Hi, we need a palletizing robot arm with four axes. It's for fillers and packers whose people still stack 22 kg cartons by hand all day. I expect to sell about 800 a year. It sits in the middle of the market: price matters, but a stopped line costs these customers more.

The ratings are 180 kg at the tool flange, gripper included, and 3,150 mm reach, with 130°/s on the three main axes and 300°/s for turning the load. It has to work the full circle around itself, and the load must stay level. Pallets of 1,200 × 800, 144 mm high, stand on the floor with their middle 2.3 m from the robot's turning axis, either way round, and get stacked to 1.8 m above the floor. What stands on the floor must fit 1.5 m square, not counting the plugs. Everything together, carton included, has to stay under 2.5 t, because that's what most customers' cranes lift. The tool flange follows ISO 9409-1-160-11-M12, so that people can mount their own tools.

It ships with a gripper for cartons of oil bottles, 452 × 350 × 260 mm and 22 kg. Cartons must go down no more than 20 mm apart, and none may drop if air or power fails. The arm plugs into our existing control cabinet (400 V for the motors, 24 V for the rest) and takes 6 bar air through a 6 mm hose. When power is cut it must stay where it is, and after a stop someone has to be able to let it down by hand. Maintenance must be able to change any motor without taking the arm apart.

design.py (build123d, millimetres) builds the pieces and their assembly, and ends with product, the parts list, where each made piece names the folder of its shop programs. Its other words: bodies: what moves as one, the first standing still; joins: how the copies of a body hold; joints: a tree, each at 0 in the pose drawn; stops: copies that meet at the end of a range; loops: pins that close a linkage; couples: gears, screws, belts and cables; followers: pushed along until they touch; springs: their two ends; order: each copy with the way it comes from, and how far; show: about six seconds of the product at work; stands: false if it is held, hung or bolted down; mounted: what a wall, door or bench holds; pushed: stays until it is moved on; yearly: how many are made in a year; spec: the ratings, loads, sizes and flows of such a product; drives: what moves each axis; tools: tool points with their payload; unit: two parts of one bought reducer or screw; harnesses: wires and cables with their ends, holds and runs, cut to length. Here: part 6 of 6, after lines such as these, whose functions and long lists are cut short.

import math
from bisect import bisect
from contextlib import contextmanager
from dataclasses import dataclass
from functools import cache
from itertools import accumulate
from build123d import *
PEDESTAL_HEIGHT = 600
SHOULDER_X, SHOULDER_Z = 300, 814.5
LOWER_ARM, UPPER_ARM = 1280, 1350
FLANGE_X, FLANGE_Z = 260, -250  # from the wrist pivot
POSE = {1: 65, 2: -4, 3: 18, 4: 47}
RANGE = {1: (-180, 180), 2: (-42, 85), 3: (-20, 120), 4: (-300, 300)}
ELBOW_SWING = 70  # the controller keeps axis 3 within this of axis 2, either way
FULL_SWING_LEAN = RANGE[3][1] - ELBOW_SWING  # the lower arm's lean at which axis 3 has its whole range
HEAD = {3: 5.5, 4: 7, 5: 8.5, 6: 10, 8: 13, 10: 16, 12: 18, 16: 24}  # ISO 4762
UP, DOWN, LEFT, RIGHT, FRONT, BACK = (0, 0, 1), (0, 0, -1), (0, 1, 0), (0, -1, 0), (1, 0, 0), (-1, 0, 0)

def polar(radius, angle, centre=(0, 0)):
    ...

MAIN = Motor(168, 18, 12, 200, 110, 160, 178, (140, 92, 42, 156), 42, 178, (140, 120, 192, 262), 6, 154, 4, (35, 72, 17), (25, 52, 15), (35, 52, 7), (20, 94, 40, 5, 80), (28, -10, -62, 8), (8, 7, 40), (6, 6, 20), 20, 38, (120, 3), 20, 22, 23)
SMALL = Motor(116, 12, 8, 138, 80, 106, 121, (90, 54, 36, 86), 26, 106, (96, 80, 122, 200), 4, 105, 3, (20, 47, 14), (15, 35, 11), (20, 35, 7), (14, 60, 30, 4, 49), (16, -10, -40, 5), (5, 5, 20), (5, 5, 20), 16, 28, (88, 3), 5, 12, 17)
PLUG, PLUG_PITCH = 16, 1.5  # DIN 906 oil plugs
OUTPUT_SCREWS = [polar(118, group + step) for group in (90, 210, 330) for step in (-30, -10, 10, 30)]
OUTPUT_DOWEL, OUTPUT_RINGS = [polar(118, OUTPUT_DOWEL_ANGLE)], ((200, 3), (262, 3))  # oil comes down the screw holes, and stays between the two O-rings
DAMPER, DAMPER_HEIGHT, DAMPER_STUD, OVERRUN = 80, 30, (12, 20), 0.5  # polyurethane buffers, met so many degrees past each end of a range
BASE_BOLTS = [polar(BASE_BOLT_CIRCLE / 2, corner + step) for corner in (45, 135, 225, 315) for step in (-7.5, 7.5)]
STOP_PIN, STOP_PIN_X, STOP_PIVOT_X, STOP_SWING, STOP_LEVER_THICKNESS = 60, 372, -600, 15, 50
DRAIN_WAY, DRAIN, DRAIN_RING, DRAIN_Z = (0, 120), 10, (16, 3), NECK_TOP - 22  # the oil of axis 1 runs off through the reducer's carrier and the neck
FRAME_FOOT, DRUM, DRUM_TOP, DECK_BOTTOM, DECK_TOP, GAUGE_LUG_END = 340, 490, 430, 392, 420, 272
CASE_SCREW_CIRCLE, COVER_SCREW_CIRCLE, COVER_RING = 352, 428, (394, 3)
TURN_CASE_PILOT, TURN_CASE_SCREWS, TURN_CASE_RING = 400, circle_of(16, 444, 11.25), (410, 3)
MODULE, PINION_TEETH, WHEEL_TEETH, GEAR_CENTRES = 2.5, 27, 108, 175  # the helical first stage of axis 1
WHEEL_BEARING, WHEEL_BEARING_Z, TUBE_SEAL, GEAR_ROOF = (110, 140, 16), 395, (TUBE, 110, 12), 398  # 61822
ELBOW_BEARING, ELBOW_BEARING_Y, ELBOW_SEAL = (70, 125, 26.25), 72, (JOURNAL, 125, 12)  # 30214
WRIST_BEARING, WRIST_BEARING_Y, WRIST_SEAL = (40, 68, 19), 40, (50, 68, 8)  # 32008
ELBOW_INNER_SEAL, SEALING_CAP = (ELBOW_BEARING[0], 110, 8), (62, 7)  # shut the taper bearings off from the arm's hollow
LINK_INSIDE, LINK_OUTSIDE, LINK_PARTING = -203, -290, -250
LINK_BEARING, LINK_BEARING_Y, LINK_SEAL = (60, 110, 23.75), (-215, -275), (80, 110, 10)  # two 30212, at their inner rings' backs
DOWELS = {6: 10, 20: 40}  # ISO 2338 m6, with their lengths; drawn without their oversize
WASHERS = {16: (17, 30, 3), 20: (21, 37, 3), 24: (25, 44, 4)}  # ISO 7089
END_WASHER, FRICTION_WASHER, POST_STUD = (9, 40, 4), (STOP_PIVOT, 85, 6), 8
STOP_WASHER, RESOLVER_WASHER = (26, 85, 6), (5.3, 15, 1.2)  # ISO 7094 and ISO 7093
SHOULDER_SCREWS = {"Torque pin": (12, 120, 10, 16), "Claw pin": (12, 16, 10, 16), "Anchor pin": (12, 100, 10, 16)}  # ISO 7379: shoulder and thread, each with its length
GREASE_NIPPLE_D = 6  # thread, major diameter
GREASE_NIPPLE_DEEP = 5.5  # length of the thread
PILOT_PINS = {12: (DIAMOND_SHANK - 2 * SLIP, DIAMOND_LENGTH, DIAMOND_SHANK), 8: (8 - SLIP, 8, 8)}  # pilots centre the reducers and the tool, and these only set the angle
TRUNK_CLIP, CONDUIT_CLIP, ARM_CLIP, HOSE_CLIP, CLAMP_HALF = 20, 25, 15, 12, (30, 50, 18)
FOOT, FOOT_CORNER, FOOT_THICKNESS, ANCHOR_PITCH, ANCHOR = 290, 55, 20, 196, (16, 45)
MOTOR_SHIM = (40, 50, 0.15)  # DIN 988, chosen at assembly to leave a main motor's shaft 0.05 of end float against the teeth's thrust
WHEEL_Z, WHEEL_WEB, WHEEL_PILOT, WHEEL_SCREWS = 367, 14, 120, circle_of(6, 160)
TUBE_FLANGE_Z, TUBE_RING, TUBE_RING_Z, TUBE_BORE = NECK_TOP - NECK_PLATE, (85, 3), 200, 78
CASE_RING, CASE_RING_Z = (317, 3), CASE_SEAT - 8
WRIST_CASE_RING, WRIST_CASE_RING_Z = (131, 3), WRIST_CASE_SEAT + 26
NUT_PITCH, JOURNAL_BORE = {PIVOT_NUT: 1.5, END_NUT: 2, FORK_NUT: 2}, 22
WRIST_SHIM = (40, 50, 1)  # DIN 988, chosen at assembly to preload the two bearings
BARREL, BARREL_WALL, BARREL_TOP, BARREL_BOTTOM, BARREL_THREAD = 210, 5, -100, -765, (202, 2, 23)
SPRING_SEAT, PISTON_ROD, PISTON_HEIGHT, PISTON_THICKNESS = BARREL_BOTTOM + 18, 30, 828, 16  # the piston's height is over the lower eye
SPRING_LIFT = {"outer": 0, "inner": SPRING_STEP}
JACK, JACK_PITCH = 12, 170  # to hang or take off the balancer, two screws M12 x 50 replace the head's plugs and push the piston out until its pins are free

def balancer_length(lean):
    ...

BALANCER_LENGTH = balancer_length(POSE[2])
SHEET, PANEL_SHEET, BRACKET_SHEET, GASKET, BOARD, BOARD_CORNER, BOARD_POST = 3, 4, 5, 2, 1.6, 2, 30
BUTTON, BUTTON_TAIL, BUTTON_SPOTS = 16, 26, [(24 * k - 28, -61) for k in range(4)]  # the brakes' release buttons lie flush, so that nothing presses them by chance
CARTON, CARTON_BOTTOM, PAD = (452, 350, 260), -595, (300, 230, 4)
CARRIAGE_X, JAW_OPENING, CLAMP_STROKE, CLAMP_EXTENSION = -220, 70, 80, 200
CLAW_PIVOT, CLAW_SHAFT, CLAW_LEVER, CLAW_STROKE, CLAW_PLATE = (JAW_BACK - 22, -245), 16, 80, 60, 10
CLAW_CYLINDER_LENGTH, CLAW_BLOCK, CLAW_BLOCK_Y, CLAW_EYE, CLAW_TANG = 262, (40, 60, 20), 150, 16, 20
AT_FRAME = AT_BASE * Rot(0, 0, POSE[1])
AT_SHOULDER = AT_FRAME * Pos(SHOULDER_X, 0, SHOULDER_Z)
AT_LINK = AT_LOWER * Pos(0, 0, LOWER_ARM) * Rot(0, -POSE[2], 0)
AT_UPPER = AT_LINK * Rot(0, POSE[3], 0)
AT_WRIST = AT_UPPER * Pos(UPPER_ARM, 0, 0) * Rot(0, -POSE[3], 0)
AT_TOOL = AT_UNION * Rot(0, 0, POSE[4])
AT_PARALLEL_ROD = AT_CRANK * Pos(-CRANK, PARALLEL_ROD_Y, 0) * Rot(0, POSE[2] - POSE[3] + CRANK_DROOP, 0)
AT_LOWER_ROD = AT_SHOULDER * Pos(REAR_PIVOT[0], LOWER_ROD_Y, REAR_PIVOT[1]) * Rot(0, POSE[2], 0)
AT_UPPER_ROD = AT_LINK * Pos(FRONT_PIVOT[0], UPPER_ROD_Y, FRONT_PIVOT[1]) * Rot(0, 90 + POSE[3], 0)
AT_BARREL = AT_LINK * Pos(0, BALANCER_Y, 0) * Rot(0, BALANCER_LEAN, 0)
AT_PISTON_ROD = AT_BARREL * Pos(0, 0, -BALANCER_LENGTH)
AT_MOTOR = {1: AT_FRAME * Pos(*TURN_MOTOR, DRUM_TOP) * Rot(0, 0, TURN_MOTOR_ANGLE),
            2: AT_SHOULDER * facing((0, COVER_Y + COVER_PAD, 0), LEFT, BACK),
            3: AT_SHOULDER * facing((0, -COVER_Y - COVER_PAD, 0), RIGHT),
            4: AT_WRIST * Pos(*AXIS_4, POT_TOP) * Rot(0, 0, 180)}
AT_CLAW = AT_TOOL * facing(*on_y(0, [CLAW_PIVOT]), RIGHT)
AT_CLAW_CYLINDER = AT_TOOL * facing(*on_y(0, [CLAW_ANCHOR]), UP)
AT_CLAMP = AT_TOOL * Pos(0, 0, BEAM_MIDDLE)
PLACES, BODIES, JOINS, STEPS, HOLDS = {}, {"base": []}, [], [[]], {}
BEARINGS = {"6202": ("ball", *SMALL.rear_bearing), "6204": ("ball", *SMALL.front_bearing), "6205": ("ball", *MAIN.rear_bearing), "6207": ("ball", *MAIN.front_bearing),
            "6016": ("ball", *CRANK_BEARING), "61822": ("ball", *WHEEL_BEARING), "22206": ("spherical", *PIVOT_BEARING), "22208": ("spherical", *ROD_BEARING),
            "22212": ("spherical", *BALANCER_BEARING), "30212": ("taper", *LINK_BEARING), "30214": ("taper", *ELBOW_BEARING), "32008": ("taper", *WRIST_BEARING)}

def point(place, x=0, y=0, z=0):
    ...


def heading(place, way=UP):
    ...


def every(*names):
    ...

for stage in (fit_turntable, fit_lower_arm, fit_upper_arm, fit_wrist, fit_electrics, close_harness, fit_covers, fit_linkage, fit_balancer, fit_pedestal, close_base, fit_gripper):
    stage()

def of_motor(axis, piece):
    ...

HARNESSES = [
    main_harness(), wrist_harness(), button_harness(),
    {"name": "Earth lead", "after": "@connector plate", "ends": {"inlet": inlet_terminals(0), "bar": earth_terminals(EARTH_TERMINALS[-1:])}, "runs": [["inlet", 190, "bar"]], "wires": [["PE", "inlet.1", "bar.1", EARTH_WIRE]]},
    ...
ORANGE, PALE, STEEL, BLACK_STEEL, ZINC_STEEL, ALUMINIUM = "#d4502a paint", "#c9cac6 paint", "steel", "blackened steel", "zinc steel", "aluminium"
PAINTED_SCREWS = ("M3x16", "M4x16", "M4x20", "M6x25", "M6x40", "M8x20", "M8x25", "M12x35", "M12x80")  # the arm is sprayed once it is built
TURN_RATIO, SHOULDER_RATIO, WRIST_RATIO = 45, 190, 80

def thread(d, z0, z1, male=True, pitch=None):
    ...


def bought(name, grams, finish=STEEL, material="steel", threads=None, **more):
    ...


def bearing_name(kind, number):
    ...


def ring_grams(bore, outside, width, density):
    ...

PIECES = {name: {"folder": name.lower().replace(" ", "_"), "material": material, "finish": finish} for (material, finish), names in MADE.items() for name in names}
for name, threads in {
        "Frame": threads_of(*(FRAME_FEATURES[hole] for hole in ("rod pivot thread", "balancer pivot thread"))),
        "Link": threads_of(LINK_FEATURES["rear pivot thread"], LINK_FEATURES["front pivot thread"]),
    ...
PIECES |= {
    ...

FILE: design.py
    "Damper": bought(f"polyurethane buffer {DAMPER} x {DAMPER_HEIGHT}, 90 Shore A, on a steel plate with stud M12", 320, ORANGE, "rubber", thread(DAMPER_STUD[0], 0, -DAMPER_STUD[1])),
    "Grease nipple": bought("grease nipple M6, DIN 71412 A, straight", 3.1, ZINC_STEEL, ZINC_STEEL, thread(GREASE_NIPPLE_D, -GREASE_NIPPLE_DEEP, 0)),
    "Diamond pin": bought("diamond locating pin, head 20 x 15, shank 12, hardened", 38),
    **{f"Diamond pin {d}": bought("diamond dowel pin, head {} x {}, shank {} s6, hardened and ground".format(*PILOT_PINS[d]), grams) for d, grams in ((12, 22), (8, 5))},
    "Tube liner": bought("nylon throat liner for 3 inch conduit", 35, "black plastic", "PA6"),
    "Clamp half": bought("half of a pipe clamp DIN 3015-1, group 3, bore 20", 12, "black plastic", "PA6"),
    "Earth bar": bought("brass earth bar, 6 screw terminals for 10 mm2", 85, "brass", "brass"),
    "Release button": bought("sealed panel push button 16 mm, momentary, flush, 3 A", 15, STEEL, "stainless steel 304", thread(BUTTON, 0, -15, pitch=1.5)),
    "Friction washer": bought("rubber washer {} x {} x {}".format(*FRICTION_WASHER), 4, "black rubber", "rubber"),
    "Wrist shim": bought("shim ring {} x {} x {}, steel, DIN 988".format(*WRIST_SHIM), 6),
    "Motor shim": bought("shim ring {} x {} x {}, steel, DIN 988".format(*MOTOR_SHIM), 0.8),
    "Cable boot": bought("split rubber cable boot for a 64 mm hole in a 19 mm wall", 70, "black rubber", "rubber"),
    **{name: bought(f"rubber grommet for a {name.split()[1]} mm hole in a 20 mm wall", 25, "black rubber", "rubber") for name in PLACES if name.startswith("Grommet")},
    "End washer": bought("shaft end washer 9 x 40 x 4", 37),
    "Stop washer": bought("extra large washer {} x {} x {}, ISO 7094".format(*STOP_WASHER), ring_grams(*STOP_WASHER, 7.85), ZINC_STEEL),
    "Resolver washer": bought("large washer {} x {} x {}, ISO 7093, A2".format(*RESOLVER_WASHER), 1.5, material="stainless steel 304"),
    "Sealing cap": bought("bore sealing cap 62 x 7, NBR on steel", 25, ORANGE, "rubber NBR"),
    "Oil plug": bought("screw plug DIN 906 M16x1.5", 13, ZINC_STEEL, threads=thread(PLUG, 0, -8, pitch=PLUG_PITCH)),
    "Anchor": bought("resin anchor stud M16", 70, ZINC_STEEL, threads=thread(ANCHOR[0], 0, ANCHOR[1])),
    "Circlip 62": bought("bore circlip DIN 472 62 x 2, groove 65 x 2.15", 12, BLACK_STEEL, "spring steel", flexible=True),
    "Circlip 80": bought("bore circlip DIN 472 80 x 2.5, groove 83.5 x 2.65", 24, BLACK_STEEL, "spring steel", flexible=True),
    "Carton": bought("carton of oil bottles", 22000, "#b08d6e paint", "card", prop=True),
    "Base bolt": {"bought": "ISO4017 M24x100", "finish": BLACK_STEEL},
    "Stop lever screw": {"bought": "ISO4017 M24x40", "finish": BLACK_STEEL},
    "Jack plug": {"bought": f"ISO4026 M{JACK}x{JACK}", "finish": BLACK_STEEL},
    **{f"Lock nut M{size}": {"bought": f"ISO7040 M{size}"} for size in (8, 10, 20)},
    "Anchor nut": {"bought": "ISO4032 M16"},
    "Rod nut": {"bought": "ISO4035 M16x1.5"},
    "Claw rod nut": {"bought": "ISO4035 M12x1.25"},
    "Earth screw": {"bought": "ISO4762 M6x12"},
    "Hatch screw": {"bought": "ISO7380 M6x16", "finish": BLACK_STEEL},
    "Clip nut": {"bought": "ISO7040 M6"},
    **{name: {"bought": name.replace("Screw", "ISO4762"), "finish": ORANGE if name.split()[1] in PAINTED_SCREWS else BLACK_STEEL} for name in PLACES if name.startswith("Screw")},
    **{f"Washer M{size}": {"bought": f"ISO7089 M{size}"} for size in WASHERS},
    **{f"Dowel {d}": {"bought": f"ISO2338 {d}x{length}"} for d, length in DOWELS.items()},
    **{f"O-ring {bore}": {"bought": f"ORING {bore}x{cord}"} for bore, cord in (TURN_CASE_RING, DRAIN_RING, TUBE_RING, COVER_RING, CASE_RING, *OUTPUT_RINGS, WRIST_CASE_RING, MAIN.o_ring, SMALL.o_ring)},
    **{f"{size} {name}": bought("parallel key DIN 6885 A {} x {} x {}".format(*key), round(math.prod(key) * 0.0075))
       for size, motor in (("Main", MAIN), ("Wrist", SMALL)) for name, key in (("key", motor.key), ("brake key", motor.brake_key))},
    **{f"Panel nut M{size}": bought(f"panel nut M{size}x1.5", 6, "nickel", "brass", thread(size, 0, 4, False, 1.5)) for size in (16, 20)},
    **{f"P-clip {d}": bought(f"cushioned P-clip DIN 3016, {d} x 15", d, ZINC_STEEL) for d in (TRUNK_CLIP, CONDUIT_CLIP, ARM_CLIP, HOSE_CLIP)},
    **{name: bought(f"nickel-plated spacer post M{size} x {length}, with stud", round(HEAD[size] ** 2 * length / 140), "nickel", "brass",
                    thread(size, 0, -POST_STUD) + thread(size, length, length - 12, False))
       for name, size, length in (("Board post", 4, BOARD_POST), ("Clip post 30", 6, 30), ("Clip post 60", 6, 60))},
    **{name: bought(f"shoulder screw {d} x {length}, M{size}, ISO 7379, 12.9", ring_grams(0, d, length + 2 * d, 7.85), BLACK_STEEL, threads=thread(size, 0, -screwed))
       for name, (d, length, size, screwed) in SHOULDER_SCREWS.items()},
    **{f"Ring nut KM{nut[0] // 5}": bought(f"self-locking bearing nut KM{nut[0] // 5}, M{nut[0]}x{pitch}", ring_grams(*nut, 7.2), threads=thread(nut[0], 0, nut[2], False, pitch))
       for nut, pitch in NUT_PITCH.items()},
    **{f"Shaft seal {seal[0]}": bought("rotary shaft seal {} x {} x {}, type A, {}".format(*seal, rubber.lower()), ring_grams(*seal, 1.5), "black rubber", f"rubber {rubber}")
       for rubber, seals in (("FKM", (MAIN.seal, SMALL.seal)), ("NBR", (TUBE_SEAL, ELBOW_SEAL, ELBOW_INNER_SEAL, WRIST_SEAL, LINK_SEAL))) for seal in seals},
    **{f"Bearing {number} {ring} ring": bought(bearing_name(kind, number), ring_grams(*sizes, share), material="bearing steel 100Cr6")
       for number, (kind, *sizes) in BEARINGS.items() for ring, share in (("outer", 2.1), ("inner", 3.5))}}


def joint(name, on, moves, place, way, kind="hinge", **more):
    return {"name": name, "type": kind, "on": on, "moves": moves, "at": point(place), "axis": heading(place, way), **more}


def travel_of(axis):
    return [end - POSE[axis] for end in RANGE[axis]]


def loop(first, second, place):
    return {"between": [first, second], "at": point(place), "axis": heading(place, LEFT)}


def servo(axis, rated, peak, speed):
    return {"joint": f"axis {axis}", "by": [of_motor(axis, "stator"), of_motor(axis, "rotor")], "rated": rated, "peak": peak, "speed": speed, "brake": True}


def move_to(*angles, seconds):
    return {"move": {f"axis {axis}": angle - POSE[axis] for axis, angle in enumerate(angles, 1)}, "seconds": seconds}


PALLET_DECK, PALLET_REACH, PALLET_TURNS = 144, 2300, (-25, 115)  # a Euro pallet on the floor; over it: the flange's distance, and axes 1 and 4


def over_pallet(gap, seconds):
    """The move that leaves the carton's bottom so far above the pallet's deck."""
    wrist = (PALLET_REACH - FLANGE_X - SHOULDER_X, PALLET_DECK + gap - CARTON_BOTTOM - FLANGE_Z - SHOULDER_Z - PEDESTAL_HEIGHT)
    span = math.hypot(*wrist)
    lean = math.degrees(math.atan2(*wrist) - math.acos((LOWER_ARM ** 2 + span ** 2 - UPPER_ARM ** 2) / (2 * LOWER_ARM * span)))
    elbow = polar(LOWER_ARM, 90 - lean)
    return move_to(PALLET_TURNS[0], lean, math.degrees(math.atan2(elbow[1] - wrist[1], wrist[0] - elbow[0])), PALLET_TURNS[1], seconds=seconds)


product = {
    "name": "Four-axis palletizing robot",
    "yearly": 800,
    "pieces": PIECES,
    "bodies": BODIES,
    "joins": JOINS,
    "joints": [
        joint("axis 1", "base", "frame", AT_FRAME * Pos(0, 0, FRAME_FOOT), UP, range=travel_of(1)),
        joint("axis 2", "frame", "lower arm", AT_SHOULDER, LEFT, range=travel_of(2)),
        joint("axis 3", "frame", "crank", AT_SHOULDER, LEFT, range=travel_of(3), after={"axis 2": FULL_SWING_LEAN - POSE[2]}),  # at other leans the elbow's range ends it sooner
        joint("elbow", "lower arm", "upper arm", AT_UPPER, LEFT, range=[way * ELBOW_SWING - POSE[3] + POSE[2] for way in (-1, 1)]),
        joint("wrist pivot", "upper arm", "wrist", AT_WRIST, LEFT),
        joint("axis 4", "wrist", "tool", AT_TOOL, UP, range=travel_of(4)),
        joint("crank pin", "crank", "parallel rod", AT_PARALLEL_ROD, LEFT),
        joint("link pivot", "lower arm", "link", AT_LINK * Pos(0, LINK_PARTING, 0), RIGHT, range=travel_of(2)),
        joint("lower rod pivot", "frame", "lower rod", AT_LOWER_ROD, LEFT),
        joint("upper rod pivot", "link", "upper rod", AT_UPPER_ROD, LEFT),
        joint("balancer pivot", "lower arm", "barrel", AT_BARREL, LEFT),
        joint("balancer stroke", "barrel", "piston rod", AT_BARREL * Pos(0, 0, BARREL_BOTTOM), DOWN, "slide", range=[balancer_length(lean) - BALANCER_LENGTH for lean in (0, RANGE[2][1])]),
        joint("stop lever", "base", "stop lever", PLACES["Stop lever"][0], UP, range=[-STOP_SWING, STOP_SWING], holds_by=["Friction washer-1", "Stop lever-1"]),
        joint("centre wheel", "frame", "centre wheel", AT_FRAME * Pos(0, 0, WHEEL_Z), UP),
        *(joint(f"rotor {axis}", "wrist" if axis == 4 else "frame", f"rotor {axis}", place, UP) for axis, place in AT_MOTOR.items()),
        joint("jaw", "tool", "jaw", AT_CLAMP, BACK, "slide", range=[0, JAW_OPENING]),  # the carton ends it, 10 short of the cylinder's stroke
        joint("claw pivot", "jaw", "claw", AT_CLAW, DOWN),
        joint("claw cylinder pivot", "jaw", "claw cylinder", AT_CLAW_CYLINDER, LEFT),
        joint("claw", "claw cylinder", "claw piston", AT_CLAW_CYLINDER, UP, "slide", range=[0, CLAW_STROKE])],
    "stops": [{"joint": "stop lever", "at": way * STOP_SWING, "between": [damper, "Base-1"]} for way, damper in zip((1, -1), every("Damper"))],
    "loops": [
        loop("parallel rod", "upper arm", AT_PARALLEL_ROD * Pos(0, 0, LOWER_ARM)),
        loop("lower rod", "link", AT_LOWER_ROD * Pos(0, 0, LOWER_ARM)),
        loop("upper rod", "wrist", AT_UPPER_ROD * Pos(0, 0, UPPER_ARM)),
        loop("piston rod", "frame", AT_PISTON_ROD),
        loop("claw piston", "claw", AT_CLAW_CYLINDER * Pos(0, 0, CLAW_CYLINDER_LENGTH))],
    "couples": [
        {"follows": "centre wheel", "drive": "axis 1", "ratio": -TURN_RATIO, "between": ["Turn reducer input-1", "Turn reducer carrier-1"], "unit": True},
        {"follows": "rotor 1", "drive": "centre wheel", "ratio": -WHEEL_TEETH / PINION_TEETH, "between": ["Pinion-1", "Centre wheel-1"]},
        {"follows": "rotor 2", "drive": "axis 2", "ratio": SHOULDER_RATIO, "between": ["Shoulder input gear-1", "Shoulder reducer carrier-1"], "unit": True},
        {"follows": "rotor 3", "drive": "axis 3", "ratio": -SHOULDER_RATIO, "between": ["Shoulder input gear-2", "Shoulder reducer carrier-2"], "unit": True},
        {"follows": "rotor 4", "drive": "axis 4", "ratio": WRIST_RATIO, "between": ["Wrist input gear-1", "Wrist reducer carrier-1"], "unit": True}],
    "followers": [{"joint": "stop lever", "between": ["Stop lever-1", "Stop pin-1"], "pushed": True}],
    "springs": [{"copy": f"{which.capitalize()} spring-1", "from": ["barrel", point(AT_BARREL, z=SPRING_SEAT + lift)], "to": ["piston rod", point(AT_PISTON_ROD, z=PISTON_HEIGHT - lift)]}
                for which, lift in SPRING_LIFT.items()],
    "drives": [  # within the elbow's range, weight and payload ask 3650 N m of axis 3, and 7600 of axis 2, or 3600 at most with the balancer
        servo(1, 4000, 10000, 130), servo(2, 4200, 10500, 130), servo(3, 4200, 10500, 130), servo(4, 400, 1100, 300),
        {"joint": "jaw", "by": ["Clamp cylinder-1", "Clamp piston-1"], "rated": 990, "peak": 1180, "speed": 300},
        {"joint": "claw", "by": ["Claw cylinder-1", "Claw piston-1"], "rated": 633, "peak": 754, "speed": 300}],
    "tools": [{"on": "Tool flange-1", "at": point(AT_TOOL), "payload_kg": 180}],
    "harnesses": HARNESSES,
    "order": STEPS[0],
    "show": [
        move_to(65, -15, -10, 47, seconds=0.8), over_pallet(1000, 1.3), over_pallet(330, 0.7), over_pallet(50, 0.5),
        {"move": {"claw": CLAW_STROKE}, "seconds": 0.4}, over_pallet(0, 0.2), {"move": {"jaw": JAW_OPENING}, "seconds": 0.4},
        {"move": {"jaw": 0}, "seconds": 0.4}, over_pallet(50, 0.2), {"move": {"claw": 0}, "seconds": 0.4},
        over_pallet(330, 0.5), over_pallet(1000, 0.7), move_to(*POSE.values(), seconds=1.3)],
    "stands": False,
    "mounted": every("Pedestal foot", "Anchor"),
    "spec": {"grams": 1650000 + 450000 + 60000}}
